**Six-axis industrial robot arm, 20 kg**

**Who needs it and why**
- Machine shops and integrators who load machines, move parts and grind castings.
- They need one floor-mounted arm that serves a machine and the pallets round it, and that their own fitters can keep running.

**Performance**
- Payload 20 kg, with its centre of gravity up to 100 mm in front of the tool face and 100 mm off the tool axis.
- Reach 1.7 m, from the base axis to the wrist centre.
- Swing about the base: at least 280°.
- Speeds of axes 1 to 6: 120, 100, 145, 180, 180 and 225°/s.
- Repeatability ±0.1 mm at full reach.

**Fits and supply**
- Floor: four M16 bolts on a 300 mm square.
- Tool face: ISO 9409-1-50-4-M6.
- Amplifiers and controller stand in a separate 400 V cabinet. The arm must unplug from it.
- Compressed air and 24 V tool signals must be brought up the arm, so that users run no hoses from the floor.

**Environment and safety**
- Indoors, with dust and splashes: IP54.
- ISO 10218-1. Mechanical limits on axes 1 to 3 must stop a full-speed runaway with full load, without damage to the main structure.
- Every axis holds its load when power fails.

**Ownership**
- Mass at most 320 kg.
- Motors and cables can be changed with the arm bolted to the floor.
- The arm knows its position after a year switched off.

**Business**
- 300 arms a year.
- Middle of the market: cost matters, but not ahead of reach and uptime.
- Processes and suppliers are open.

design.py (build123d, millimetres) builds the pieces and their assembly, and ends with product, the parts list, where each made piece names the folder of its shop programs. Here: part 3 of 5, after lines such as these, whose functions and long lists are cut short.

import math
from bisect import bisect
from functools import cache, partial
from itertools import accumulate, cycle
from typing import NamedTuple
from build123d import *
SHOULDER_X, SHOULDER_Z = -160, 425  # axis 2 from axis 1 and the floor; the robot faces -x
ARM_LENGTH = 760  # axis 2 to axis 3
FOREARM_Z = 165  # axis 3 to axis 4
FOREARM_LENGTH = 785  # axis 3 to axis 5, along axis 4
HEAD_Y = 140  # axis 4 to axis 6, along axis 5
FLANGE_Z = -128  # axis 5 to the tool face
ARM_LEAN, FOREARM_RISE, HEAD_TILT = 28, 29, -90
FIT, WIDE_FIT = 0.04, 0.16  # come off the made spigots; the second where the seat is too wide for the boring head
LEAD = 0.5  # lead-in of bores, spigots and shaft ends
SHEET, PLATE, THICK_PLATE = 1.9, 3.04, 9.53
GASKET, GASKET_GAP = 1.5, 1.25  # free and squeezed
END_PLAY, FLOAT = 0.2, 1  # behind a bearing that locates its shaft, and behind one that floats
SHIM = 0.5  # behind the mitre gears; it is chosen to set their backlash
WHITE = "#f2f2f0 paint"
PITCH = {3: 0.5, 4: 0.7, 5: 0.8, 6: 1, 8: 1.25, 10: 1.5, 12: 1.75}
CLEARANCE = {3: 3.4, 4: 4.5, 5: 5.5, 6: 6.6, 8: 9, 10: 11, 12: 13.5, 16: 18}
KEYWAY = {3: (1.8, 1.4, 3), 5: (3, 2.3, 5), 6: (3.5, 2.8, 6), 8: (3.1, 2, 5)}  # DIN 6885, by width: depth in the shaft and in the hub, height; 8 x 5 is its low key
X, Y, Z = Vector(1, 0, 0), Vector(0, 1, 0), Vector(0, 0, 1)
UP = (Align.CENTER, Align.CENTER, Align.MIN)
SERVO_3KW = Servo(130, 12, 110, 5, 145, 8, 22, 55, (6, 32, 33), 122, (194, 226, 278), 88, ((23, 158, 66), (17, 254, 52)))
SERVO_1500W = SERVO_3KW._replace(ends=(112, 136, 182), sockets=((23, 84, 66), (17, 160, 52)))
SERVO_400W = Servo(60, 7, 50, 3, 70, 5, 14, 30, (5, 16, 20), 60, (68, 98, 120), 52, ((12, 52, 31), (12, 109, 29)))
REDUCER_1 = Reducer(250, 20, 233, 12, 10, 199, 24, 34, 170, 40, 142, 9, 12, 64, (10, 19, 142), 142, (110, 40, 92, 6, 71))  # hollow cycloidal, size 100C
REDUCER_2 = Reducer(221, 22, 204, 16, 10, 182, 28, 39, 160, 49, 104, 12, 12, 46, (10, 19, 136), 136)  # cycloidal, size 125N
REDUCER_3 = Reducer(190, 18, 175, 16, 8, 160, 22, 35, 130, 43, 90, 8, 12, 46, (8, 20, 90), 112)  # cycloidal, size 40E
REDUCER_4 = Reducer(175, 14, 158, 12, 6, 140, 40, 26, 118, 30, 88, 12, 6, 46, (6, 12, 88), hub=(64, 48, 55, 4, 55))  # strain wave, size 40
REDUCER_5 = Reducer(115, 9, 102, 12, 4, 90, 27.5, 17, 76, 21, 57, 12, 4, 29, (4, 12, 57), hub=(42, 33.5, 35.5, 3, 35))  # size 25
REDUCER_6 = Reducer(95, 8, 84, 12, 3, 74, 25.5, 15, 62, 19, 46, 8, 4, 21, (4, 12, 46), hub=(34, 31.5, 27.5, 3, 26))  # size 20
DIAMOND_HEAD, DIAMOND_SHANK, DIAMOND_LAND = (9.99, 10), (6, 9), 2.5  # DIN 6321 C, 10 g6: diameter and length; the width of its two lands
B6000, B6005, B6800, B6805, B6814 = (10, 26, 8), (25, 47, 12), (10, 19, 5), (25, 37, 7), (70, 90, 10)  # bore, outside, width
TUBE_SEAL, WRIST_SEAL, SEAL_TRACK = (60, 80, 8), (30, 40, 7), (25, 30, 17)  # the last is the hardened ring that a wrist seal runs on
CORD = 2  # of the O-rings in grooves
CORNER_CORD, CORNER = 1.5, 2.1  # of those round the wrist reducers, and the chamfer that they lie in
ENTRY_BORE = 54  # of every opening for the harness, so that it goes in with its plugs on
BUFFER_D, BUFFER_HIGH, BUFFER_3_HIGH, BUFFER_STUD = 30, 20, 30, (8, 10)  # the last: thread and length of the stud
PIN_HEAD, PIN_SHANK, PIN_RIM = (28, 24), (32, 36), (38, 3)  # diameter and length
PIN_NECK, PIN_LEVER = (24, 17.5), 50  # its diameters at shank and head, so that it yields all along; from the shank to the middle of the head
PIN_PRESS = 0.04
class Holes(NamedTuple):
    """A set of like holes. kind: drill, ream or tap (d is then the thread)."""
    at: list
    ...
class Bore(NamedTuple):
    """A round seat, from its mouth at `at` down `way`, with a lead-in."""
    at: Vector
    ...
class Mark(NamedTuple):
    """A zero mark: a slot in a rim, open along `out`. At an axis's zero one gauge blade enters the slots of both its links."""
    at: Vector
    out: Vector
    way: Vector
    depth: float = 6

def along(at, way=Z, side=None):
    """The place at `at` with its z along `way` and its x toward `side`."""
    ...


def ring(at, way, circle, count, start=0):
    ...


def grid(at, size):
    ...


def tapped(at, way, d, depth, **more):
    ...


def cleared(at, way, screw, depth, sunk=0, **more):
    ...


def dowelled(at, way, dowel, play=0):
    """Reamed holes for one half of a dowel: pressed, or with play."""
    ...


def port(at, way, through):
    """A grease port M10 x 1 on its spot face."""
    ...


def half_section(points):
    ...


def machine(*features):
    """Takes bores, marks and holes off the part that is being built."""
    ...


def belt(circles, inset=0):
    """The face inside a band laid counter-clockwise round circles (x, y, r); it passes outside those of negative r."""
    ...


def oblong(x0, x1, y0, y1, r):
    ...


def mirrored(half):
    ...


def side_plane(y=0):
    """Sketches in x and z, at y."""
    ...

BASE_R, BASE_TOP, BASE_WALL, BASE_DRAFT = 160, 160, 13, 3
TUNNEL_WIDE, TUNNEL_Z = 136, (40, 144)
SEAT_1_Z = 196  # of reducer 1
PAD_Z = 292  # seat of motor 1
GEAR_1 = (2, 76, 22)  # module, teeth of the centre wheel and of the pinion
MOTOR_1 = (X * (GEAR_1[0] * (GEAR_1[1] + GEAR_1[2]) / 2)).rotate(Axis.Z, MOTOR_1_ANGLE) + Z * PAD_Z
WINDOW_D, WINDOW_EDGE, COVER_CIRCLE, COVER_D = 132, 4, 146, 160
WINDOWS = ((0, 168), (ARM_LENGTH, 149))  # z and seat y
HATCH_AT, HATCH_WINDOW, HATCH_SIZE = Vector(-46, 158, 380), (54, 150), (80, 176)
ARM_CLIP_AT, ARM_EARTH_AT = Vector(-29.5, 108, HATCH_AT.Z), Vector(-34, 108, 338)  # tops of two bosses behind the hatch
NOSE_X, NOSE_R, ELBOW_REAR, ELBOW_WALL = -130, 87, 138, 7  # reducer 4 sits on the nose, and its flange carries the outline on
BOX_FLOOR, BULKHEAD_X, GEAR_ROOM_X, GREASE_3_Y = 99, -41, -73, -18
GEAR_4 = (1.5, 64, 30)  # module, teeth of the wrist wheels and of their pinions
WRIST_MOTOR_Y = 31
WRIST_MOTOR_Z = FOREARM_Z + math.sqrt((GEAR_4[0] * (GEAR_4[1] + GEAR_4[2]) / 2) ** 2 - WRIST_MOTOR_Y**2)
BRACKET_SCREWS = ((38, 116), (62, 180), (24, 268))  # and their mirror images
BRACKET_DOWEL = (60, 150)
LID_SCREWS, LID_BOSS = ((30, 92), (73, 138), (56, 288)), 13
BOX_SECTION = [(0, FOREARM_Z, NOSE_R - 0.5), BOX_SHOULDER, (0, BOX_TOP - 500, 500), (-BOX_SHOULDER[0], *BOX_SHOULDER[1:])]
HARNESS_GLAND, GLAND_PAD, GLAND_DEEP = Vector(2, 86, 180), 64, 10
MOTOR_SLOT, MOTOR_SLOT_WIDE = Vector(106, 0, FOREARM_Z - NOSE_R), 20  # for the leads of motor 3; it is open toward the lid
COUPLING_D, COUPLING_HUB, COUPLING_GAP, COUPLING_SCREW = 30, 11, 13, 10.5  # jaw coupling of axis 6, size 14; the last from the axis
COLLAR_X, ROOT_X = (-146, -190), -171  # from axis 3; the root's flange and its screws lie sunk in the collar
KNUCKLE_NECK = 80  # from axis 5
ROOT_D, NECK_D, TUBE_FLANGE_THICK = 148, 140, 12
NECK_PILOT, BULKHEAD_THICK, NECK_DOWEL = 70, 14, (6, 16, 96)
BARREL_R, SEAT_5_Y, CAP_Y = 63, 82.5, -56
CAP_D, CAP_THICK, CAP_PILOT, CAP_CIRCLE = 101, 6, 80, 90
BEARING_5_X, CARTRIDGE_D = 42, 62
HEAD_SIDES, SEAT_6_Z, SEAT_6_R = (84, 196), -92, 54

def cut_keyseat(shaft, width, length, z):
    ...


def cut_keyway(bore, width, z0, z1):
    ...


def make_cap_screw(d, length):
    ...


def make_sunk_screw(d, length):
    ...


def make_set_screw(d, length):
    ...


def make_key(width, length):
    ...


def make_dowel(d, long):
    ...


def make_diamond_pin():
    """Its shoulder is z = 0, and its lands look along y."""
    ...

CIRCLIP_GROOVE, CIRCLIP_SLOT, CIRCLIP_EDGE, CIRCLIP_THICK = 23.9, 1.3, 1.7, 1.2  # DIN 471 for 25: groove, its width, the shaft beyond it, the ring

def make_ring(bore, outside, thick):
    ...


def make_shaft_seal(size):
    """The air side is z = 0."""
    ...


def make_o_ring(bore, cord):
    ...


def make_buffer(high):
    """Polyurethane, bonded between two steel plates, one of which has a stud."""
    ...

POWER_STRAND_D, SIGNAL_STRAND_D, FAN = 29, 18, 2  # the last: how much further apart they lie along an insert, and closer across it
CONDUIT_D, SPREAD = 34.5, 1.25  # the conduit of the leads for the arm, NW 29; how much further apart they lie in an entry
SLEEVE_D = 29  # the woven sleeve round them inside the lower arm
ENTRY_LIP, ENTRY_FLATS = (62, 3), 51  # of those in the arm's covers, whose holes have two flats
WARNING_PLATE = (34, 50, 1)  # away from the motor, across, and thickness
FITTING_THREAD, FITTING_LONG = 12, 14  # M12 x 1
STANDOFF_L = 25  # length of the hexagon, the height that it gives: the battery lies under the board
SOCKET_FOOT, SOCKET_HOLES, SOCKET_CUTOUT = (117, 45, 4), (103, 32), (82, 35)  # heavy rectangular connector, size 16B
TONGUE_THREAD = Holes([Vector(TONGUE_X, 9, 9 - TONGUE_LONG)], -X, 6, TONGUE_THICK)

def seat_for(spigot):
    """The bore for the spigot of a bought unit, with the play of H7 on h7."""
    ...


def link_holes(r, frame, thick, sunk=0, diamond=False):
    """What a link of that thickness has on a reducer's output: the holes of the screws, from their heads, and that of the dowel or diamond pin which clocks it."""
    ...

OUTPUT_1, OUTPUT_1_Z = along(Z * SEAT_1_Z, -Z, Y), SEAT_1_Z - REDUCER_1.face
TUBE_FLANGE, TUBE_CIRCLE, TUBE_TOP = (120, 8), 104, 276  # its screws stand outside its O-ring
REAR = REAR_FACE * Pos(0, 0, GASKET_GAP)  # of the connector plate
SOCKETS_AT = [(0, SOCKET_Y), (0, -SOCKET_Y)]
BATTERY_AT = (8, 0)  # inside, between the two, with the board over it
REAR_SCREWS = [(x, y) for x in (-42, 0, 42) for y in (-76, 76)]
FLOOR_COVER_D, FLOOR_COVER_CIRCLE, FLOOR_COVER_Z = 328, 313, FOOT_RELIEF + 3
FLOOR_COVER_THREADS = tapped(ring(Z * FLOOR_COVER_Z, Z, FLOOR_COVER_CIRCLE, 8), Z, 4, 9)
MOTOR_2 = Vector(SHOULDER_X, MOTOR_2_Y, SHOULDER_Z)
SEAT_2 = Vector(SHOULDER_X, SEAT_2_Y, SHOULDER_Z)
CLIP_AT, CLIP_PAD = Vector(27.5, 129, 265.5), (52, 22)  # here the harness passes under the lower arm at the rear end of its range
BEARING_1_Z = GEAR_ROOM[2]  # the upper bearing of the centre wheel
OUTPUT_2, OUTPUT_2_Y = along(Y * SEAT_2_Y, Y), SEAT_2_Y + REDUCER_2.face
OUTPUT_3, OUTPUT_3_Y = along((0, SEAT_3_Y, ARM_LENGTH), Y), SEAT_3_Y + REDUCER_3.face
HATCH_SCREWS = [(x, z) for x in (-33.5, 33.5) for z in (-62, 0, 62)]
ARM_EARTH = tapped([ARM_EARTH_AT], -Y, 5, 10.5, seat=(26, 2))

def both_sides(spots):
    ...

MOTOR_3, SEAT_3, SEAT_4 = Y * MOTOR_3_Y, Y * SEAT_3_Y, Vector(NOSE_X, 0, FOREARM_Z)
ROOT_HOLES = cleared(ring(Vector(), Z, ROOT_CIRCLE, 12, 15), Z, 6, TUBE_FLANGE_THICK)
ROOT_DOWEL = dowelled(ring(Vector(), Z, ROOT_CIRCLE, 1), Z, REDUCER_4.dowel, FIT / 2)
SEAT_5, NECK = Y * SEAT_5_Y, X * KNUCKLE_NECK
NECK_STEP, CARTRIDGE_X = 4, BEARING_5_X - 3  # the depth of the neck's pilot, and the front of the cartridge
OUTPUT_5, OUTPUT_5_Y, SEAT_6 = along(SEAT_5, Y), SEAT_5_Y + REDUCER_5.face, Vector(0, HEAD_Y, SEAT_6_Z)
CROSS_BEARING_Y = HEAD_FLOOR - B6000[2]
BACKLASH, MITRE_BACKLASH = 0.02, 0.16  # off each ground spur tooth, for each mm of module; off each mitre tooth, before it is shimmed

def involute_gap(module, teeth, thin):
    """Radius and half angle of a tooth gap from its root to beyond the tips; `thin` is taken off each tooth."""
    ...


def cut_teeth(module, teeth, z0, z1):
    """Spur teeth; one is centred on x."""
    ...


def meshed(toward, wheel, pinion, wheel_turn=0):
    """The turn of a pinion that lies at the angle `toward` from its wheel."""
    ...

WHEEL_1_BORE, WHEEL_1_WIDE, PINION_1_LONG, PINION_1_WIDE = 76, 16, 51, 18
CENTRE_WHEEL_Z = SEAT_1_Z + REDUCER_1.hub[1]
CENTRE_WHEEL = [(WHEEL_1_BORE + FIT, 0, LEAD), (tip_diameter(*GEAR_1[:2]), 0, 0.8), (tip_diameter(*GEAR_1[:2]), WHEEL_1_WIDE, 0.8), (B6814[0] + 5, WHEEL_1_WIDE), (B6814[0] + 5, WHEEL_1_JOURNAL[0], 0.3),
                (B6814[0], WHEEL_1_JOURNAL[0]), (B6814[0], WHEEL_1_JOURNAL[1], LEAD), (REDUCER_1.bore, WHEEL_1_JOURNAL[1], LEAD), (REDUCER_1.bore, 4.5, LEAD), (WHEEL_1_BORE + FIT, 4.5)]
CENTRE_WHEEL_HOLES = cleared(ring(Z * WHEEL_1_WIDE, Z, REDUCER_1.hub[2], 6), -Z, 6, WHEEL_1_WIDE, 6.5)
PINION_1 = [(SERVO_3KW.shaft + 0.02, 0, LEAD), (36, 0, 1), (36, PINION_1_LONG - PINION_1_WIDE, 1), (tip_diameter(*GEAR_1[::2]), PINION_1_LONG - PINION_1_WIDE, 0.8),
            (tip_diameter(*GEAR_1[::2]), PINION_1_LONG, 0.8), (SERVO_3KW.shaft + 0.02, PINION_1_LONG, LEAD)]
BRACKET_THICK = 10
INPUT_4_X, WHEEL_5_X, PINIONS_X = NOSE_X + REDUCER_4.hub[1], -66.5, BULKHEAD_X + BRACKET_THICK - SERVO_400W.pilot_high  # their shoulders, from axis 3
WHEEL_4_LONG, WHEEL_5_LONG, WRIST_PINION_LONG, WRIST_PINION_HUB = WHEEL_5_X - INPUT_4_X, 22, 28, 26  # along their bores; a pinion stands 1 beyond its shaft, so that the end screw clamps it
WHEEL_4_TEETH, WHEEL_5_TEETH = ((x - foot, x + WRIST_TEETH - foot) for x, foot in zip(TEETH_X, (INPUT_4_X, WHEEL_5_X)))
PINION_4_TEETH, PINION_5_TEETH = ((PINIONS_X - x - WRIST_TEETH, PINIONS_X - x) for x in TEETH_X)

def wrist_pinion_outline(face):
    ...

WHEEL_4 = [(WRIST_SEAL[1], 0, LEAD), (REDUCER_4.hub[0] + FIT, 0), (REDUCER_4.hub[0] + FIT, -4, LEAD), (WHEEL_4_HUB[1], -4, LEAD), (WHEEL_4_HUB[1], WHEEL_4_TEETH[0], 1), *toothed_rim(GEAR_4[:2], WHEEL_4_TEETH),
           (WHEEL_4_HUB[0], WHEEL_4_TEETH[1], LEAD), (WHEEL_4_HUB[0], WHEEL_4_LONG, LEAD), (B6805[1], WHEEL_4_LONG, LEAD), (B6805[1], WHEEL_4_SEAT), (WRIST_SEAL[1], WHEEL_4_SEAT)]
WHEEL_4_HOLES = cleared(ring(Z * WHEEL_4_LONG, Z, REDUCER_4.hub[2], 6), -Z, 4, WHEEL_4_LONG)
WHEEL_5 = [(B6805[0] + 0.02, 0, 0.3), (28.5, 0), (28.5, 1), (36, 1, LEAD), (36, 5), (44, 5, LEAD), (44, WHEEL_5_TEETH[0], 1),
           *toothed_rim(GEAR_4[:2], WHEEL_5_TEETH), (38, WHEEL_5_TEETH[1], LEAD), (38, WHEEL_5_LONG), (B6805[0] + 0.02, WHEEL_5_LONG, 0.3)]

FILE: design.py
def make_centre_wheel():
    with BuildPart() as wheel:
        revolve(half_section(CENTRE_WHEEL), Axis.Z)
        cut_teeth(*GEAR_1[:2], 0, WHEEL_1_WIDE)
        machine(CENTRE_WHEEL_HOLES)
    return wheel.part


def make_axis_1_pinion():
    with BuildPart() as pinion:
        revolve(half_section(PINION_1), Axis.Z)
        cut_teeth(*GEAR_1[::2], PINION_1_LONG - PINION_1_WIDE, PINION_1_LONG)
        cut_keyway(SERVO_3KW.shaft, SERVO_3KW.key[0], 0, PINION_1_LONG)
    return pinion.part


def make_axis_4_wheel():
    with BuildPart() as wheel:
        revolve(half_section(WHEEL_4), Axis.Z)
        cut_teeth(*GEAR_4[:2], *WHEEL_4_TEETH)
        machine(WHEEL_4_HOLES)
    return wheel.part


def make_axis_5_wheel():
    with BuildPart() as wheel:
        revolve(half_section(WHEEL_5), Axis.Z)
        cut_teeth(*GEAR_4[:2], *WHEEL_5_TEETH)
        cut_keyway(B6805[0], MITRE_5.key[0], 0, WHEEL_5_LONG)
    return wheel.part


def wrist_pinion(face):
    with BuildPart() as pinion:
        revolve(half_section(wrist_pinion_outline(face)), Axis.Z)
        cut_teeth(*GEAR_4[::2], *face)
        cut_keyway(SERVO_400W.shaft, SERVO_400W.key[0], 0, WRIST_PINION_LONG)
    return pinion.part


def make_axis_4_pinion():
    return wrist_pinion(PINION_4_TEETH)


def make_wrist_pinion():
    """It drives the axis 5 wheel."""
    return wrist_pinion(PINION_5_TEETH)


class Mitre(NamedTuple):
    """A stock mitre gear. Its apex is the origin and it lies along z."""
    module: float
    teeth: int
    wide: float
    bore: float
    hub: float
    shim: float  # outside diameter
    front: float
    back: float  # of its shim
    key: tuple  # width, length, middle
    screw: tuple  # thread, length, place


MITRE_5 = Mitre(2, 28, 8, 25, 40, 30, 22, 42, (8, 12, 35), (4, 5, 36))
MITRE_6 = Mitre(1.5, 18, 5.5, 10, 18, 12, 10.5, 22, (3, 8, 15.5), (3, 3, 18))


def mitre_thread(g):
    return Holes([Vector(g.hub / 2, 0, g.screw[2])], -X, g.screw[0], (g.hub - g.bore) / 2)


def mitre_screw_seat(g):
    return along((g.bore / 2 + KEYWAY[g.key[0]][2] - KEYWAY[g.key[0]][0] + g.screw[1], 0, g.screw[2]), X)


@cache
def make_mitre_gear(g):
    pitch, lean = g.module * g.teeth / 2, math.sqrt(0.5)
    toe = 1 - g.wide * lean / pitch
    on_heel = lambda rise, scale=1: (2 * (pitch + rise * lean) * scale, (pitch - rise * lean) * scale)  # diameter and z on the back cone
    heel_foot, toe_foot = on_heel(-1.8 * g.module), on_heel(-1.3 * g.module, toe)
    outline = [(g.bore + 0.02, g.front, 0.3), (toe_foot[0] - 0.4, g.front), toe_foot, on_heel(g.module, toe), on_heel(g.module), heel_foot, (g.hub, heel_foot[1]), (g.hub, g.back - SHIM, 0.3), (g.bore + 0.02, g.back - SHIM, 0.3)]
    virtual, flank = g.teeth / lean, involute_gap(g.module, g.teeth / lean, MITRE_BACKLASH)
    spots = [(r * math.cos(a * way) - g.module * virtual / 2, r * math.sin(a * way)) for way in (1, -1) for r, a in [flank[0], *flank[2:]][::way]]
    faces = [Wire.make_polygon([Vector(pitch + rise * lean, y, pitch - rise * lean) * scale for rise, y in spots]) for scale in (toe - 0.04, 1.04)]
    gap = Solid.make_loft(faces, ruled=True)
    with BuildPart() as gear:
        revolve(half_section(outline), Axis.Z)
        add([Rot(0, 0, 360 * (k + 0.5) / g.teeth) * gap for k in range(g.teeth)], mode=Mode.SUBTRACT)
        cut_keyway(g.bore, g.key[0], g.front - 3, g.back)
        machine(mitre_thread(g))
    return gear.part


# ---------------------------------------------------------------- turned pieces
def plain(outline, *holes):
    with BuildPart() as piece:
        revolve(half_section(outline), Axis.Z)
        machine(*holes)
    return piece.part


def grooved(outline, groove, *holes):
    """With a groove outside: from, to, bottom."""
    (a, b, bottom), outside = groove, max(p[0] for p in outline)
    with BuildPart() as piece:
        revolve(half_section(outline), Axis.Z)
        revolve(half_section([(bottom, a), (outside, a), (outside, b), (bottom, b)]), Axis.Z, mode=Mode.SUBTRACT)
        machine(*holes)
    return piece.part


def ring_groove(spigot, z):
    """For an O-ring on a spigot."""
    return z, z + 1.4 * CORD, spigot - 1.6 * CORD


CABLE_TUBE_LONG = TUBE_TOP - OUTPUT_1_Z + TUBE_FLANGE[1]
TUBE_TRACK = (CABLE_TUBE_LONG - 16, CABLE_TUBE_LONG - 4)  # of its seal, hardened and ground
CABLE_TUBE = [(52, 0, 1.5), (TUBE_FLANGE[0] - WIDE_FIT, 0, LEAD), (TUBE_FLANGE[0] - WIDE_FIT, TUBE_FLANGE[1], LEAD), (TUBE_SEAL[0] + 1, TUBE_FLANGE[1]), (TUBE_SEAL[0] + 1, TUBE_TRACK[0]),
              *((TUBE_SEAL[0], z) for z in TUBE_TRACK), (TUBE_SEAL[0] - 3, CABLE_TUBE_LONG), (52, CABLE_TUBE_LONG, 1.5)]
CABLE_TUBE_HOLES = Holes(ring(Z * TUBE_FLANGE[1], Z, TUBE_CIRCLE, 4, 45), -Z, CLEARANCE[5], TUBE_FLANGE[1], sink=11.8)
PIN_TIP, PIN_TOP = -PIN_LEVER - PIN_HEAD[1] / 2, PIN_SHANK[1] + PIN_RIM[1]  # from the end of its shank
STOP_PIN = [(0, PIN_TIP), (PIN_HEAD[0], PIN_TIP, 1), (PIN_HEAD[0], 0), (PIN_SHANK[0] + PIN_PRESS, 0, 1), (PIN_SHANK[0] + PIN_PRESS, PIN_SHANK[1]), (PIN_RIM[0], PIN_SHANK[1]), (PIN_RIM[0], PIN_TOP, LEAD), (0, PIN_TOP)]
PIN_WAIST = [(PIN_HEAD[0], PIN_TIP + PIN_HEAD[1]), (PIN_NECK[1], PIN_TIP + PIN_HEAD[1] + 6), (PIN_NECK[0], -2), (PIN_HEAD[0], 0)]
COLLAR_RIM, COLLAR_FLOOR, COLLAR_LONG = (NOSE_X - REDUCER_4.face - x for x in (COLLAR_X[0], ROOT_X, COLLAR_X[1]))  # from the output face of reducer 4
COLLAR_D, COLLAR_BORE = (REDUCER_4.flange, 158, ROOT_D + 6), 62
COLLAR_ROOMS = ((REDUCER_4.circle + 13, REDUCER_4.thick + 7.5 - REDUCER_4.face), (REDUCER_4.body + 4, REDUCER_4.front + 1 - REDUCER_4.face))  # over the screw heads and the body of that reducer

COLLAR = [(COLLAR_ROOMS[0][0], COLLAR_RIM, LEAD), (COLLAR_D[0], COLLAR_RIM, LEAD), (COLLAR_D[0], -3), (COLLAR_D[1], 3), (COLLAR_D[2], COLLAR_LONG, LEAD), (ROOT_D, COLLAR_LONG, LEAD), (ROOT_D, COLLAR_FLOOR),
          (COLLAR_BORE, COLLAR_FLOOR, LEAD), (COLLAR_BORE, 0, LEAD), (seat_for(REDUCER_4.output), 0), (seat_for(REDUCER_4.output), COLLAR_ROOMS[1][1], LEAD), COLLAR_ROOMS[1],
          (COLLAR_ROOMS[1][0], COLLAR_ROOMS[0][1], LEAD), COLLAR_ROOMS[0]]
COLLAR_HOLES, COLLAR_DOWEL = link_holes(REDUCER_4, Pos(0, 0, -REDUCER_4.face), COLLAR_FLOOR, 3)
COLLAR_THREADS = tapped([p + Z * COLLAR_FLOOR for p in ROOT_HOLES.at], -Z, 6, COLLAR_FLOOR - COLLAR_ROOMS[1][1])
COLLAR_ROOT_DOWEL = dowelled([p + Z * COLLAR_FLOOR for p in ROOT_DOWEL.at], -Z, REDUCER_4.dowel)
COLLAR_MARKS = [Mark(Z * COLLAR_RIM + out * COLLAR_D[0] / 2, out, Z, 8) for out in (Y, -Y)]
CARTRIDGE_GAP = 0.3  # between its flange and the sleeve's, so that the knuckle seats on the forearm and not on these two
CARTRIDGE_BODY, CARTRIDGE_LIP = KNUCKLE_NECK - NECK_STEP - CARTRIDGE_X, BEARING_5_X - END_PLAY - CARTRIDGE_X
CARTRIDGE_LONG = CARTRIDGE_BODY + NECK_STEP - CARTRIDGE_GAP
CARTRIDGE = [(42, 0, LEAD), (CARTRIDGE_D - FIT, 0, 1), (CARTRIDGE_D - FIT, CARTRIDGE_BODY), (NECK_PILOT - FIT, CARTRIDGE_BODY, LEAD), (NECK_PILOT - FIT, CARTRIDGE_LONG, LEAD),
             (B6005[1], CARTRIDGE_LONG, 1), (B6005[1], CARTRIDGE_LIP), (42, CARTRIDGE_LIP)]
SLEEVE_LONG = KNUCKLE_NECK + NECK_STEP - BEARING_5_X - B6005[2]
SLEEVE = [(WRIST_SEAL[1], 0, LEAD), (B6005[1] - FIT, 0, LEAD), (B6005[1] - FIT, SLEEVE_LONG - NECK_STEP), (NECK_PILOT - FIT, SLEEVE_LONG - NECK_STEP, LEAD), (NECK_PILOT - FIT, SLEEVE_LONG, LEAD),
          (34, SLEEVE_LONG, 1), (34, WRIST_SEAL[2] + 1), (WRIST_SEAL[1], WRIST_SEAL[2] + 1)]
CARTRIDGE_GROOVE, SLEEVE_GROOVE, CAP_GROOVE = ring_groove(CARTRIDGE_D, CARTRIDGE_BODY - 9), ring_groove(B6005[1], SLEEVE_LONG - 13), ring_groove(CAP_PILOT, 3)
CAP_RIM = [(0, -CAP_THICK), (CAP_D, -CAP_THICK, 1), (CAP_D, 0, 0.3), (CAP_PILOT - FIT, 0), (CAP_PILOT - FIT, 8.5, 1)]
CAP_BOSS = -CAP_Y - MITRE_6.back
CAP_FLOOR = CAP_BOSS - B6000[2] - FLOAT
KNUCKLE_CAP = [*CAP_RIM, (35, 8.5), (35, CAP_BOSS - 1, LEAD), (B6000[1], CAP_BOSS - 1, LEAD), (B6000[1], CAP_FLOOR), (20, CAP_FLOOR), (20, CAP_FLOOR - 8), (0, CAP_FLOOR - 8)]
HEAD_CAP = [*CAP_RIM, (0, 8.5)]
CAP_HOLES = Holes(ring(Z * -CAP_THICK, Z, CAP_CIRCLE, 4, 45), Z, CLEARANCE[4], CAP_THICK, sink=9)
CAP_PORT = port(Z * (1 - CAP_THICK), Z, CAP_THICK + 9)
GUARD_GAP = 0.3  # to the head, so that it bears on the reducer's flange
GUARD = [(REDUCER_6.flange + 1, 0, LEAD), (2 * SEAT_6_R - 3, 0, LEAD), (2 * SEAT_6_R - 3, 11, 1.5), (93, 11), (93, 24, 0.8), (REDUCER_6.body + 0.2, 24, LEAD), (REDUCER_6.body + 0.2, REDUCER_6.thick - GUARD_GAP, LEAD), (REDUCER_6.flange + 1, REDUCER_6.thick - GUARD_GAP)]
GUARD_SEAT = 10.7  # of its screws
GUARD_HOLES = cleared(ring(Z * 24, Z, REDUCER_6.circle, REDUCER_6.screws), -Z, 3, 24 - REDUCER_6.thick + GUARD_GAP, 24 - GUARD_SEAT)
FLANGE_THICK = SEAT_6_Z - REDUCER_6.face - FLANGE_Z
TOOL_SPIGOT = (63 - FIT / 2, 6)  # diameter, h8, and length
TOOL_FLANGE = [(0, 2), (32, 2), (32, 0), (REDUCER_6.output + FIT, 0), (REDUCER_6.output + FIT, -3, LEAD), (70, -3, LEAD), (70, FLANGE_THICK - 9), (102, FLANGE_THICK - 9, 1), (102, FLANGE_THICK - TOOL_SPIGOT[1], 1), (TOOL_SPIGOT[0], FLANGE_THICK - TOOL_SPIGOT[1]), (TOOL_SPIGOT[0], FLANGE_THICK, LEAD),
               (31.5, FLANGE_THICK, LEAD), (31.5, FLANGE_THICK - 6), (0, FLANGE_THICK - 6)]  # the tool face is ISO 9409-1-50-4-M6
FLANGE_HOLES, FLANGE_DOWEL = link_holes(REDUCER_6, Pos(0, 0, -REDUCER_6.face), FLANGE_THICK, 6)
TOOL_THREADS = tapped(ring(Z * FLANGE_THICK, Z, 50, 4, 45), -Z, 6, 10)
TOOL_DOWEL = Holes(ring(Z * FLANGE_THICK, Z, 50, 1), -Z, 6, 8, "ream")
MARK_6 = X.rotate(Axis.Z, -75)  # the way to the zero marks of axis 6
GUARD_MARK, FLANGE_MARK = Mark(Z * 24 + MARK_6 * 46.5, MARK_6, -Z), Mark(Z * (FLANGE_THICK - TOOL_SPIGOT[1]) + MARK_6 * 51, MARK_6, -Z, 4)


def make_cable_tube():
    return plain(CABLE_TUBE, CABLE_TUBE_HOLES)


@cache
def make_stop_pin():
    with BuildPart() as pin:
        revolve(half_section(STOP_PIN), Axis.Z)
        revolve(half_section(PIN_WAIST), Axis.Z, mode=Mode.SUBTRACT)
    return pin.part


def make_collar():
    return plain(COLLAR, COLLAR_HOLES, COLLAR_DOWEL, COLLAR_THREADS, COLLAR_ROOT_DOWEL, *COLLAR_MARKS)


def make_pinion_cartridge():
    """It stays on the forearm, with both shafts and their mitre gears, when the wrist is drawn off."""
    return grooved(CARTRIDGE, CARTRIDGE_GROOVE)


def make_seal_sleeve():
    return grooved(SLEEVE, SLEEVE_GROOVE)


def make_knuckle_cap():
    return grooved(KNUCKLE_CAP, CAP_GROOVE, CAP_HOLES)


def make_head_cap():
    return grooved(HEAD_CAP, CAP_GROOVE, CAP_HOLES, CAP_PORT)


def make_flange_guard():
    return plain(GUARD, GUARD_HOLES, GUARD_MARK)


def make_tool_flange():
    return plain(TOOL_FLANGE, FLANGE_HOLES, FLANGE_DOWEL, TOOL_THREADS, TOOL_DOWEL, FLANGE_MARK)


# ---------------------------------------------------------------- wrist shafts
OUTER_TUBE, INNER_TUBE = (25.4, 3, 19.5), (12.7, 2.4, 8)  # outside, wall, and the bore to which their ends are reamed
OUTER_JOURNAL, OUTER_COLLAR, INNER_COLLAR, SPIGOT = MITRE_5.back - MITRE_5.front + B6005[2], (28, 5), 6, 14
TRACK_SEAT = (SEAL_TRACK[0] + 0.02, OUTER_JOURNAL + SEAL_TRACK[2])  # diameter and end; the ring is pressed on, and is the shoulder of the bearing
OUTER_STUB_LONG = TRACK_SEAT[1] + OUTER_COLLAR[1]
INNER_JOURNAL = MITRE_6.back - MITRE_6.front + B6800[2]
OUTER_ENDS = (MITRE_5.front - FOREARM_LENGTH, WHEEL_5_X + WHEEL_5_LONG + CIRCLIP_SLOT + CIRCLIP_EDGE)  # from axis 3
INNER_ENDS = (OUTER_ENDS[0] + B6800[2] - INNER_JOURNAL, OUTER_ENDS[1] - B6800[2] + INNER_JOURNAL - FLOAT)  # the coupling takes up the rear float
OUTER_LONG = OUTER_ENDS[1] - OUTER_ENDS[0] - 2 * OUTER_STUB_LONG
INNER_LONG = INNER_ENDS[1] - INNER_ENDS[0] - 2 * (INNER_JOURNAL + INNER_COLLAR)


def stub_outline(journal, long, collar, thick, tube, lead, bevel):
    spigot = tube[2] - 0.02
    return [(journal, 0, LEAD), (journal, long), (collar, long, lead), (collar, long + thick, bevel), (spigot, long + thick), (spigot, long + thick + SPIGOT, LEAD)]


SHAFT_WAY = 14.5  # round the inner shaft and round the cross shaft
OUTER_STUB = [(B6800[1], 0, 0.3), (B6005[0], 0, LEAD), (B6005[0], OUTER_JOURNAL), (TRACK_SEAT[0], OUTER_JOURNAL + 1), *stub_outline(*TRACK_SEAT, *OUTER_COLLAR, OUTER_TUBE, 0, 0.3)[1:],
              (SHAFT_WAY, OUTER_STUB_LONG + SPIGOT), (SHAFT_WAY, B6800[2]), (B6800[1], B6800[2])]
STUB_GROOVE = (CIRCLIP_EDGE, CIRCLIP_EDGE + CIRCLIP_SLOT, CIRCLIP_GROOVE)  # from, to, bottom
INNER_STUB = [(0, 0), *stub_outline(B6800[0], INNER_JOURNAL, INNER_TUBE[0], INNER_COLLAR, INNER_TUBE, LEAD, 1.5), (0, INNER_JOURNAL + INNER_COLLAR + SPIGOT)]  # bevelled for a weld that is dressed flush
OUTER_KEY = (B6005[0], *MITRE_5.key[:2], MITRE_5.key[2] - MITRE_5.front)
INNER_KEY = (B6800[0], *MITRE_6.key[:2], MITRE_6.key[2] - MITRE_6.front)
# The bearing in the head locates the cross shaft. An end screw clamps each gear with its shims and its bearing against a shoulder, and both ends stop short of
# their washers. The shims before the first gear set it, and the bearing behind it floats along; the shim behind the second gear sets that.
CROSS_BAR, CROSS_SHIMS, END_WASHER = 12.7, 2, (4.3, 12, 3)
CROSS_STACK = (-MITRE_6.back - B6000[2], HEAD_Y - MITRE_6.front)  # where the washers lie
CROSS_ENDS, CROSS_SHOULDER = (CROSS_STACK[0] + 1, CROSS_STACK[1] - 0.5), CROSS_SHIMS * SHIM - MITRE_6.front
CROSS_SHAFT = [(0, CROSS_ENDS[0]), (MITRE_6.bore, CROSS_ENDS[0], LEAD), (MITRE_6.bore, CROSS_SHOULDER), (CROSS_BAR, CROSS_SHOULDER, 0.3), (CROSS_BAR, CROSS_BEARING_Y, 0.3), (MITRE_6.bore, CROSS_BEARING_Y),
               (MITRE_6.bore, CROSS_ENDS[1], 0.3), (0, CROSS_ENDS[1])]
CROSS_THREADS = [tapped([Z * z], way, 4, 8) for z, way in zip(CROSS_ENDS, (Z, -Z))]
CROSS_KEYS = [(MITRE_6.bore, *MITRE_6.key[:2], z - MITRE_6.key[2]) for z in (0, HEAD_Y)]
INPUT_5_Y, INPUT_6_DEPTH = SEAT_5_Y - REDUCER_5.hub[1], -SEAT_6_Z - REDUCER_6.hub[1]
HUB_5 = [(SHAFT_WAY, MITRE_5.front, LEAD), (MITRE_5.bore - 0.02, MITRE_5.front, LEAD), (MITRE_5.bore - 0.02, MITRE_5.back), (46, MITRE_5.back, LEAD), (46, INPUT_5_Y, LEAD), (REDUCER_5.bore - FIT, INPUT_5_Y), (REDUCER_5.bore - FIT, INPUT_5_Y + 4, LEAD), (SHAFT_WAY, INPUT_5_Y + 4, LEAD)]
HUB_5_HOLES = cleared(ring(Z * MITRE_5.back, Z, REDUCER_5.hub[2], 6), Z, 3, INPUT_5_Y - MITRE_5.back, 3)
HUB_5_KEY = (MITRE_5.bore, *MITRE_5.key)
STEM_6 = [(0, MITRE_6.front), (MITRE_6.bore - 0.02, MITRE_6.front, LEAD), (MITRE_6.bore - 0.02, MITRE_6.back), (16, MITRE_6.back, LEAD), (16, INPUT_6_DEPTH - 6), (36, INPUT_6_DEPTH - 6, LEAD), (36, INPUT_6_DEPTH, LEAD),
          (REDUCER_6.bore - FIT, INPUT_6_DEPTH), (REDUCER_6.bore - FIT, INPUT_6_DEPTH + 4, LEAD), (0, INPUT_6_DEPTH + 4)]
STEM_6_HOLES = cleared(ring(Z * (INPUT_6_DEPTH - 6), Z, REDUCER_6.hub[2], 6), Z, 3, 6)
STEM_6_KEY = (MITRE_6.bore, *MITRE_6.key)


def keyed(outline, keys, *holes):
    with BuildPart() as shaft:
        revolve(half_section(outline), Axis.Z)
        for key in keys:
            cut_keyseat(*key)
        machine(*holes)
    return shaft.part


@cache
def make_outer_stub():
    with BuildPart() as stub:
        add(grooved(OUTER_STUB, STUB_GROOVE))
        cut_keyseat(*OUTER_KEY)
    return stub.part


@cache
def make_inner_stub():
    return keyed(INNER_STUB, [INNER_KEY])


def make_cross_shaft():
    return keyed(CROSS_SHAFT, CROSS_KEYS, *CROSS_THREADS)


def make_axis_5_hub():
    return keyed(HUB_5, [HUB_5_KEY], HUB_5_HOLES)


def make_axis_6_stem():
    return keyed(STEM_6, [STEM_6_KEY], STEM_6_HOLES)


def reamed_ends(size, long):
    return [Holes([Z * z], way, size[2], SPIGOT + 1, "ream") for z, way in ((0, Z), (long, -Z))]


def drawn_tube(size, long):
    with BuildPart() as tube:
        with BuildSketch():
            Circle(size[0] / 2)
            Circle(size[0] / 2 - size[1], mode=Mode.SUBTRACT)
        extrude(amount=long)
        machine(*reamed_ends(size, long))
    return tube.part


def make_outer_shaft():
    return drawn_tube(OUTER_TUBE, OUTER_LONG)


def make_inner_shaft():
    return drawn_tube(INNER_TUBE, INNER_LONG)


JAW_ANGLE, JAW_BORE, JAW_PLAY, SLIT, CLAMP_SEAT = 50, 15, 1.5, 1, 4.5  # of the bought coupling; the last is from its slit to the head of its screw
CLAMP_HOLE = cleared([(-COUPLING_D / 2, -COUPLING_SCREW, COUPLING_HUB / 2)], X, 3, COUPLING_D / 2, COUPLING_D / 2 - CLAMP_SEAT)
CLAMP_THREAD = Holes([Vector(SLIT / 2, -COUPLING_SCREW, COUPLING_HUB / 2)], X, 3, COUPLING_D / 2 - 3)


def cut_sectors(turns, angle, inner, z0, z1):
    for turn in turns:
        revolve(Rot(0, 0, turn - angle / 2) * half_section([(inner, z0), (COUPLING_D + 2, z0), (COUPLING_D + 2, z1), (inner, z1)]), Axis.Z, angle, mode=Mode.SUBTRACT)


def make_coupling_hub(shaft, key):
    """A slit clamp hub with a keyway and two jaws."""
    top = COUPLING_HUB + COUPLING_GAP - JAW_PLAY
    with BuildPart() as hub:
        revolve(half_section([(shaft + 0.02, 0, 0.3), (COUPLING_D, 0, LEAD), (COUPLING_D, top, LEAD), (JAW_BORE, top), (JAW_BORE, COUPLING_HUB), (shaft + 0.02, COUPLING_HUB)]), Axis.Z)
        cut_sectors((135, 315), 180 - JAW_ANGLE, JAW_BORE - 1, COUPLING_HUB, top + 1)
        cut_keyway(shaft, key, 0, COUPLING_HUB)
        Box(SLIT, COUPLING_D, COUPLING_HUB, align=(Align.CENTER, Align.MAX, Align.MIN), mode=Mode.SUBTRACT)
        machine(CLAMP_HOLE, CLAMP_THREAD)
    return hub.part


def make_coupling_spider():
    """Its four legs are a little wider than the gaps between the jaws, so that it has no play."""
    with BuildPart() as spider:
        revolve(half_section([(8, JAW_PLAY), (COUPLING_D - 0.5, JAW_PLAY), (COUPLING_D - 0.5, COUPLING_GAP - JAW_PLAY), (8, COUPLING_GAP - JAW_PLAY)]), Axis.Z)
        cut_sectors(range(45, 360, 90), JAW_ANGLE - 1, JAW_BORE - 0.5, 0, COUPLING_GAP)
        with PolarLocations(COUPLING_D / 2 - 3, 4):  # spacer pips
            Cylinder(1.5, COUPLING_GAP, align=UP)
    return spider.part


# ---------------------------------------------------------------- motor bracket: x across, y up from axis 3, z toward the rear
BRACKET_BOSS, COUPLING_X = 60, OUTER_ENDS[1] + SHIM
BRACKET_HIGH = COUPLING_X + COUPLING_HUB + COUPLING_GAP + SERVO_400W.shaft_long - BULKHEAD_X  # motor 6's shaft ends with its hub, clear of the spider
BRACKET_OUTLINE = mirrored([(*BRACKET_SCREWS[0], 7), (*BRACKET_DOWEL, 7), (*BRACKET_SCREWS[1], 7), (55, WRIST_MOTOR_Z + 25, 7), (*BRACKET_SCREWS[2], 7)])
WRIST_MOTORS = [Vector(WRIST_MOTOR_Y, WRIST_MOTOR_Z, BRACKET_THICK), Vector(-WRIST_MOTOR_Y, WRIST_MOTOR_Z, BRACKET_THICK), Vector(0, FOREARM_Z, BRACKET_HIGH)]
BRACKET_SEATS = [*(Bore(p, -Z, seat_for(SERVO_400W.pilot), BRACKET_THICK, over=0.1) for p in WRIST_MOTORS[:2]), Bore(WRIST_MOTORS[2], -Z, seat_for(SERVO_400W.pilot), 4), Bore(WRIST_MOTORS[2] - Z * 4, -Z, 44, BRACKET_HIGH - 4, 0, 0.1)]
BRACKET_THREADS = [tapped([q for p in WRIST_MOTORS[:2] for q in ring(p, Z, SERVO_400W.circle, 4, 45)], -Z, 5, BRACKET_THICK), tapped(ring(WRIST_MOTORS[2], Z, SERVO_400W.circle, 4, 45), -Z, 5, 11)]
BRACKET_HOLES = cleared([(*p, BRACKET_THICK) for p in both_sides(BRACKET_SCREWS)], -Z, 5, BRACKET_THICK)
BRACKET_DOWELS = Holes([Vector(*p, BRACKET_THICK) for p in both_sides([BRACKET_DOWEL])], -Z, 5.02, BRACKET_THICK, "ream")


def make_motor_bracket():
    with BuildPart() as bracket:
        extrude(belt(BRACKET_OUTLINE), BRACKET_THICK, dir=Z)
        with BuildSketch():
            with Locations((0, FOREARM_Z)):
                RectangleRounded(BRACKET_BOSS, BRACKET_BOSS, 4)
        extrude(amount=BRACKET_HIGH)
        machine(*BRACKET_SEATS, *BRACKET_THREADS, BRACKET_HOLES, BRACKET_DOWELS)
    return bracket.part


# ---------------------------------------------------------------- sheet metal and the board
PLATE_SIZE = (124, 168, 6)
BOARD_SIZE, BOARD_CORNER, BOARD_HOLES, BOARD_THICK = (50, 64), 3, (42, 56), 1.6
BATTERY_PLUG, SERVICE_PLUG, ENCODER_PLUG = (-17, 12), (-17, -6), (4, -22)  # on the board
BATTERY_SIZE, BATTERY_SCREWS = (34, 60, 18), 74  # its screws stand clear of the board, so that it slides out upward from under it
BATTERY_EARS = [(BATTERY_AT[0] + side * BATTERY_SCREWS / 2, BATTERY_AT[1]) for side in (-1, 1)]
STANDOFFS_AT = grid(BATTERY_AT, BOARD_HOLES[::-1])
SOCKET_THREADS = tapped([(*p, THICK_PLATE) for at in SOCKETS_AT for p in grid(at, SOCKET_HOLES)], -Z, 4, 6.2)  # these and the next are blind, so that none passes the gasket
INNER_THREADS = tapped(STANDOFFS_AT + BATTERY_EARS, Z, 3, 6.8)
PLATE_HOLES = cleared([(*p, THICK_PLATE) for p in REAR_SCREWS], -Z, 5, THICK_PLATE)
AIR_INLET = tapped([(-42, 0, THICK_PLATE)], -Z, FITTING_THREAD, THICK_PLATE, pitch=1)
LID_OUTLETS = tapped([(58, z, PLATE) for z in (146, 168)], -Z, FITTING_THREAD, PLATE, pitch=1)  # air and signals for the tool
DRAIN_D = 5  # in the floor cover


def plate_sketch():
    with BuildSketch() as flat:
        RectangleRounded(*PLATE_SIZE)
        with Locations(*SOCKETS_AT):
            RectangleRounded(*SOCKET_CUTOUT, 2, mode=Mode.SUBTRACT)
    return flat.sketch


def arm_cover_sketch():
    with BuildSketch() as flat:
        Circle(COVER_D / 2)
        with BuildSketch(mode=Mode.SUBTRACT):
            Circle(ENTRY_BORE / 2)
            Rectangle(ENTRY_FLATS, COVER_D, mode=Mode.INTERSECT)
        with PolarLocations(COVER_CIRCLE / 2, 6):
            Circle(CLEARANCE[5] / 2, mode=Mode.SUBTRACT)
    return flat.sketch


def floor_cover_sketch():
    with BuildSketch() as flat:
        Circle(FLOOR_COVER_D / 2)
        Circle(DRAIN_D / 2, mode=Mode.SUBTRACT)
        with PolarLocations(FLOOR_COVER_CIRCLE / 2, len(FLOOR_COVER_THREADS.at)):
            Circle(CLEARANCE[4] / 2, mode=Mode.SUBTRACT)
    return flat.sketch


def hatch_sketch():
    with BuildSketch() as flat:
        RectangleRounded(*HATCH_SIZE, 20)
        with Locations(*HATCH_SCREWS):
            Circle(CLEARANCE[4] / 2, mode=Mode.SUBTRACT)
    return flat.sketch


def lid_sketch():
    with BuildSketch() as flat:
        add(belt(BOX_SECTION, 0.5))
        with Locations(*both_sides(LID_SCREWS)):
            Circle(CLEARANCE[4] / 2, mode=Mode.SUBTRACT)
    return flat.sketch


def cut_from(sketch, thick, *holes):
    with BuildPart() as piece:
        extrude(sketch, thick, dir=Z)
        machine(*holes)
    return piece.part


def make_connector_plate():
    return cut_from(plate_sketch(), THICK_PLATE, SOCKET_THREADS, INNER_THREADS, PLATE_HOLES, AIR_INLET)


def make_plate_gasket():
    with BuildPart() as gasket:
        with BuildSketch():
            RectangleRounded(*PLATE_SIZE)
            RectangleRounded(PLATE_SIZE[0] - 12, TUNNEL_WIDE, 3, mode=Mode.SUBTRACT)
            with Locations(*REAR_SCREWS):
                Circle(CLEARANCE[5] / 2, mode=Mode.SUBTRACT)
        extrude(amount=GASKET)
    return gasket.part


def make_lid_gasket():
    with BuildPart() as gasket:
        with BuildSketch():
            add(belt(BOX_SECTION, ELBOW_WALL))
            split(bisect_by=side_plane(BOX_FLOOR), keep=Keep.BOTTOM)
            with Locations(*both_sides(LID_SCREWS)):
                Circle(LID_BOSS / 2, mode=Mode.SUBTRACT)
        opening = extrude(amount=GASKET, dir=Z, mode=Mode.PRIVATE)
        extrude(lid_sketch(), GASKET, dir=Z)
        add(opening, mode=Mode.SUBTRACT)
    return gasket.part


def gasket_under(cover, window):
    with BuildPart() as gasket:
        with BuildSketch():
            add(cover)
            add(window, mode=Mode.SUBTRACT)
        extrude(amount=GASKET)
    return gasket.part


def make_floor_gasket():
    return gasket_under(floor_cover_sketch(), Face(Wire.make_circle(BASE_R - BASE_WALL)))


@cache
def make_cover_gasket():
    return gasket_under(arm_cover_sketch(), Face(Wire.make_circle(WINDOW_D / 2)))


def make_hatch_gasket():
    wide, long = HATCH_WINDOW
    return gasket_under(hatch_sketch(), belt(oblong(-wide / 2, wide / 2, -long / 2, long / 2, 12)))


@cache
def make_arm_cover():
    return cut_from(arm_cover_sketch(), SHEET)


def make_floor_cover():
    return cut_from(floor_cover_sketch(), SHEET)


def make_arm_hatch():
    return cut_from(hatch_sketch(), SHEET)


def make_elbow_lid():
    return cut_from(lid_sketch(), PLATE, LID_OUTLETS)


def make_battery_board():
    with BuildPart() as board:
        with BuildSketch():
            RectangleRounded(*BOARD_SIZE, BOARD_CORNER)
            with GridLocations(*BOARD_HOLES, 2, 2):
                Circle(1.6, mode=Mode.SUBTRACT)
        extrude(amount=BOARD_THICK)
    return board.part


def make_battery():
    with BuildPart() as pack:
        with BuildSketch():
            SlotOverall(BATTERY_SCREWS + 8, 10, rotation=90)
            with GridLocations(0, BATTERY_SCREWS, 1, 2):
                Circle(CLEARANCE[3] / 2, mode=Mode.SUBTRACT)
        extrude(amount=3)
        with BuildSketch():
            RectangleRounded(*BATTERY_SIZE[:2], 3)
        extrude(amount=BATTERY_SIZE[2])
    return pack.part


# ---------------------------------------------------------------- where the links and the units stand
FLOOR = Location()
ARM = Pos(SHOULDER_X, 0, SHOULDER_Z) * Rot(0, ARM_LEAN, 0)
ELBOW = ARM * Pos(0, 0, ARM_LENGTH) * Rot(0, FOREARM_RISE - ARM_LEAN, 0)
WRIST = ELBOW * Pos(-FOREARM_LENGTH, 0, FOREARM_Z)
BRACKET = ELBOW * along(X * BULKHEAD_X, X)
SQUEEZED, ON_GASKET = Pos(0, 0, (GASKET_GAP - GASKET) / 2), Pos(0, 0, GASKET_GAP)
LID_FACE = ELBOW * along(X * ELBOW_REAR, X)
SOCKET_FACES = [REAR * Pos(*at, THICK_PLATE) * Rot(0, 0, turn) for at, turn in zip(SOCKETS_AT, (0, 180))]  # the second has its tongue on top, so that its clip clears the wall
POWER_SOCKET, SIGNAL_SOCKET = (at * ON_GASKET for at in SOCKET_FACES)
BATTERY = REAR * along(BATTERY_AT, -Z, Y)
BOARD = BATTERY * Pos(0, 0, STANDOFF_L)
FLOOR_FACE, HATCH_FACE, COVER_FACES = along(Z * FLOOR_COVER_Z, -Z), ARM * along(HATCH_AT, Y), [ARM * along((0, y, z), Y) for z, y in WINDOWS]
COVERS = [at * ON_GASKET for at in COVER_FACES]
GRIP_AT, GLAND_AT, SLOT_AT = along(Z * PAD_Z, Z, Y), ELBOW * along(HARNESS_GLAND, Y), ELBOW * Pos(MOTOR_SLOT)
TURRET_CLIP, ARM_CLIP = (CONDUIT_D - 0.5, Pos(CLIP_AT)), (SLEEVE_D - 1, ARM * along(ARM_CLIP_AT, Y))  # bore and place
BASE_CLIP, SIGNAL_CLIP = ((d, at * along(TONGUE_THREAD.at[0], X)) for d, at in ((POWER_STRAND_D, POWER_SOCKET), (SIGNAL_STRAND_D, SIGNAL_SOCKET)))
EARTH_LUG = ARM * along(ARM_EARTH.at[0] - Y * ARM_EARTH.seat[1], Y, -Z)
AIR_IN, AIR_OUT, SIGNALS_OUT = REAR * Pos(AIR_INLET.at[0]), *(LID_FACE * ON_GASKET * Pos(p) for p in LID_OUTLETS.at)
CAPS = [WRIST * along(Y * CAP_Y, Y), WRIST * along(Y * HEAD_SIDES[1], -Y)]


def on_forearm(x, way, side=-Y):
    """A place on axis 4, x from axis 3."""
    return ELBOW * along((x, 0, FOREARM_Z), way, side)


def pinion_side(wheel, pinion, gear):
    return X.rotate(Axis.Z, meshed(math.degrees(math.atan2(pinion.Y - wheel.Y, pinion.X - wheel.X)), *gear[1:]))


SERVOS = [SERVO_3KW, SERVO_3KW, SERVO_1500W, SERVO_400W, SERVO_400W, SERVO_400W]
MOTORS = [along(MOTOR_1, -Z, -Y), along(MOTOR_2, Y, -Z), ELBOW * along(MOTOR_3, Y, -Z), *(BRACKET * along(p, -Z, side) for p, side in zip(WRIST_MOTORS, (Y, Y, -X)))]
ROTORS = [along(MOTOR_1, -Z, pinion_side(Vector(), MOTOR_1, GEAR_1)), *MOTORS[1:3], *(BRACKET * along(p, -Z, pinion_side(WRIST_MOTORS[2], p, GEAR_4)) for p in WRIST_MOTORS[:2]), MOTORS[5]]
LEAD_WAYS = [Y, -Y, -Y, -Z, -Z, -Y]  # in which the leads leave each motor's plugs
PLUGS = [[at * along((foot, 0, -z), X, lead) for _, z, foot in m.sockets] for m, at, lead in zip(SERVOS, MOTORS, LEAD_WAYS)]
AXIS_4 = on_forearm(NOSE_X, -X)
HALF_TOOTH = X.rotate(Axis.Y, 180 / MITRE_5.teeth)
REDUCERS = [REDUCER_1, REDUCER_2, REDUCER_3, REDUCER_4, REDUCER_5, REDUCER_6]
CASES = [along(Z * SEAT_1_Z, -Z), along(SEAT_2, Y), ELBOW * along(SEAT_3, Y) * Rot(0, 0, 180 / REDUCER_3.screws), AXIS_4 * Rot(0, 0, 180 / REDUCER_4.screws), WRIST * OUTPUT_5, WRIST * along(SEAT_6, -Z)]

OUTPUTS = [OUTPUT_1, ARM * OUTPUT_2, ARM * OUTPUT_3, AXIS_4, *CASES[4:]]
INPUT_5 = WRIST * along(SEAT_5, Y, HALF_TOOTH)
CABLE_TUBE_AT = Pos(0, 0, OUTPUT_1_Z - TUBE_FLANGE[1])
CENTRE_WHEEL_AT = Pos(0, 0, CENTRE_WHEEL_Z)
PINION_1_AT = ROTORS[0] * Pos(0, 0, SERVO_3KW.pilot_high)
WRIST_PINIONS = [at * Pos(0, 0, SERVO_400W.pilot_high) for at in ROTORS[3:5]]
WHEEL_4_AT, WHEEL_5_AT = on_forearm(INPUT_4_X, X), on_forearm(WHEEL_5_X, X)
COLLAR_AT, TUBE_AT = AXIS_4 * Pos(0, 0, REDUCER_4.face), on_forearm(ROOT_X, -X)
OUTER_STUBS = [on_forearm(x, way) for x, way in zip(OUTER_ENDS, (X, -X))]
INNER_STUBS = [on_forearm(x, way) for x, way in zip(INNER_ENDS, (X, -X))]
COUPLING_HUBS = [on_forearm(COUPLING_X, X), on_forearm(COUPLING_X + 2 * COUPLING_HUB + COUPLING_GAP, -X)]
SPIDER_AT = COUPLING_HUBS[0] * Pos(0, 0, COUPLING_HUB)
CARTRIDGE_AT = WRIST * along(X * CARTRIDGE_X, X)
SLEEVE_AT = WRIST * along(X * (BEARING_5_X + B6005[2]), X)
CROSS_AT = WRIST * along((0, 0, 0), Y, -Z)
CROSS_WASHERS = [CROSS_AT * along(Z * z, way) for z, way in zip(CROSS_STACK, (-Z, Z))]
MITRES_5 = [WRIST * along((0, 0, 0), X, -Y), WRIST * along((0, 0, 0), Y, HALF_TOOTH)]
MITRES_6 = [MITRES_5[0], WRIST * along((0, 0, 0), -Y, -Z), WRIST * along(Y * HEAD_Y, -Y, -Z), WRIST * along(Y * HEAD_Y, -Z)]
GUARD_AT, FLANGE_AT = CASES[5] * Pos(0, 0, GUARD_GAP), CASES[5] * Pos(0, 0, REDUCER_6.face)
BEARINGS = {"Neck bearing": [WRIST * along(X * BEARING_5_X, X)], "Wheel bearing": [WHEEL_5_AT * Pos(0, 0, -B6805[2])], "Shaft bearing": OUTER_STUBS,
            "Cross bearing": [CROSS_AT * Pos(0, 0, z) for z in (-MITRE_6.back - B6000[2], CROSS_BEARING_Y)]}
CENTRE_BEARING = Pos(0, 0, BEARING_1_Z)


# ---------------------------------------------------------------- standard parts
# Screws are of class 12.9 and go in with thread locker, as do the set screws. Machined joints without a gasket or an O-ring get flange sealant.
# Every grease room has an inlet and an outlet outside, at its far ends, and is filled to three quarters with fluid grease NLGI 00, so that the air takes up its swelling;
# the strain wave units are sealed. The gap between the two wrist shafts is packed with stiff grease behind its sealed bearings.
class Standard(NamedTuple):
    """Like parts that go in along their own -z, on the bodies named (one for all, or one each)."""
    bought: str
    shape: partial
    places: list
    bodies: tuple
    more: dict = {}


def over(frame, *holes, rise=0):
    """Places at the mouths of holes: on the floor of a counterbore, or `rise` before the mouth."""
    return [frame * along(p + h.way * ((h.seat[1] if h.seat else 0) - rise), -h.way) for h in holes for p in h.at]


def male(d, pitch, long, undercut=0):
    return {"male": True, "d": d, "pitch": pitch, "from": [0, 0, -undercut], "to": [0, 0, -long]}


def female(h):
    return [{"male": False, "d": h.d, "pitch": h.lead, "from": list(p), "to": list(p + h.way * h.depth)} for p in h.at]


def cap_screws(d, length, places, *bodies):
    return Standard(f"ISO4762 M{d}x{length}", partial(make_cap_screw, d, length), places, bodies)


def sunk_screws(d, length, places, *bodies):
    return Standard(f"ISO10642 M{d}x{length}", partial(make_sunk_screw, d, length), places, bodies)


def set_screws(d, length, places, *bodies):
    return Standard(f"ISO4026 M{d}x{length}", partial(make_set_screw, d, length), places, bodies)


def keys(width, length, places, *bodies):
    high = KEYWAY[width][2]
    return Standard(f"parallel key DIN6885{'-3' * (high < width)} A {width} x {high} x {length}, steel C45", partial(make_key, width, length), places, bodies, {"material": "steel C45"})


def dowels(size, holes, *bodies):
    """Each is pressed half its length into its hole, which is given with its frame."""
    return Standard("ISO2338 {}x{}".format(*size), partial(make_dowel, *size[:2]), [at for frame, h in holes for at in over(frame, h, rise=-size[1] / 2)], bodies)


def diamond_pins(holes, *bodies):
    """Each is pressed to its shoulder into its hole, which is given with its frame and its reducer's output. A jig on the pilot sets its lands across the radius."""
    places = [frame * along(p, -h.way, (p - output.position).cross(h.way).cross(h.way)) for frame, output, h in holes for p in h.at]
    name = "flattened locating pin DIN 6321 C, head {:.0f} g6 x {}, shank {} n6 x {}, hardened and ground".format(*DIAMOND_HEAD, *DIAMOND_SHANK)
    return Standard(name, partial(make_diamond_pin), places, bodies, {"material": "tool steel O1", "finish": "steel"})


def rings(name, size, places, *bodies, material="steel C45", finish="zinc steel"):
    """Washers, shims and bushes, by bore, outside and thickness."""
    return Standard("{} {:g} x {:g} x {:g}".format(name, *size), partial(make_ring, *size), places, bodies, {"material": material, "finish": finish})


def shims(g, places, *bodies):
    return rings("shim ring", (g.bore + 0.1, g.shim, SHIM), places, *bodies, finish="steel")


def behind(g, gears):
    return [at * along(Z * g.back, -Z) for at in gears]


def painted(screws):
    """Their heads are painted over with the link."""
    return screws._replace(more={"finish": WHITE})


def with_plate(places):
    """A motor's flange screws, of which the second also holds the warning plate."""
    return [at * Pos(0, 0, WARNING_PLATE[2] * (k == 1)) for k, at in enumerate(places)]


def o_rings(bore, places, *bodies, cord=CORD):
    return Standard(f"ORING {bore}x{cord}", partial(make_o_ring, bore, cord), places, bodies)


def corner_ring(axis, body):
    return o_rings(REDUCERS[axis - 1].body, [CASES[axis - 1] * along(Z * -0.4 * CORNER_CORD, -Z)], body, cord=CORNER_CORD)


def face_rings(bore, faces, *bodies):
    """O-rings in the grooves of faces that look along z."""
    return o_rings(bore, [at * Pos(0, 0, -0.4 * CORD) for at in faces], *bodies)


def shaft_seal(size, place, body, rubber="nbr"):
    return Standard("rotary shaft seal {} x {} x {}, type A, {}".format(*size, rubber), partial(make_shaft_seal, size), [place], (body,), {"material": f"rubber {rubber.upper()}", "finish": "black rubber"})


def buffers(high, places, body):
    stud, long = BUFFER_STUD
    return Standard(f"polyurethane buffer {BUFFER_D} x {high}, 90 Shore A, between two steel plates, with a stud M{stud} x {long}", partial(make_buffer, high), places, (body,),
                    {**POLYURETHANE, "grams": round(23 + 0.85 * high), "threads": [male(stud, PITCH[stud], long)]})
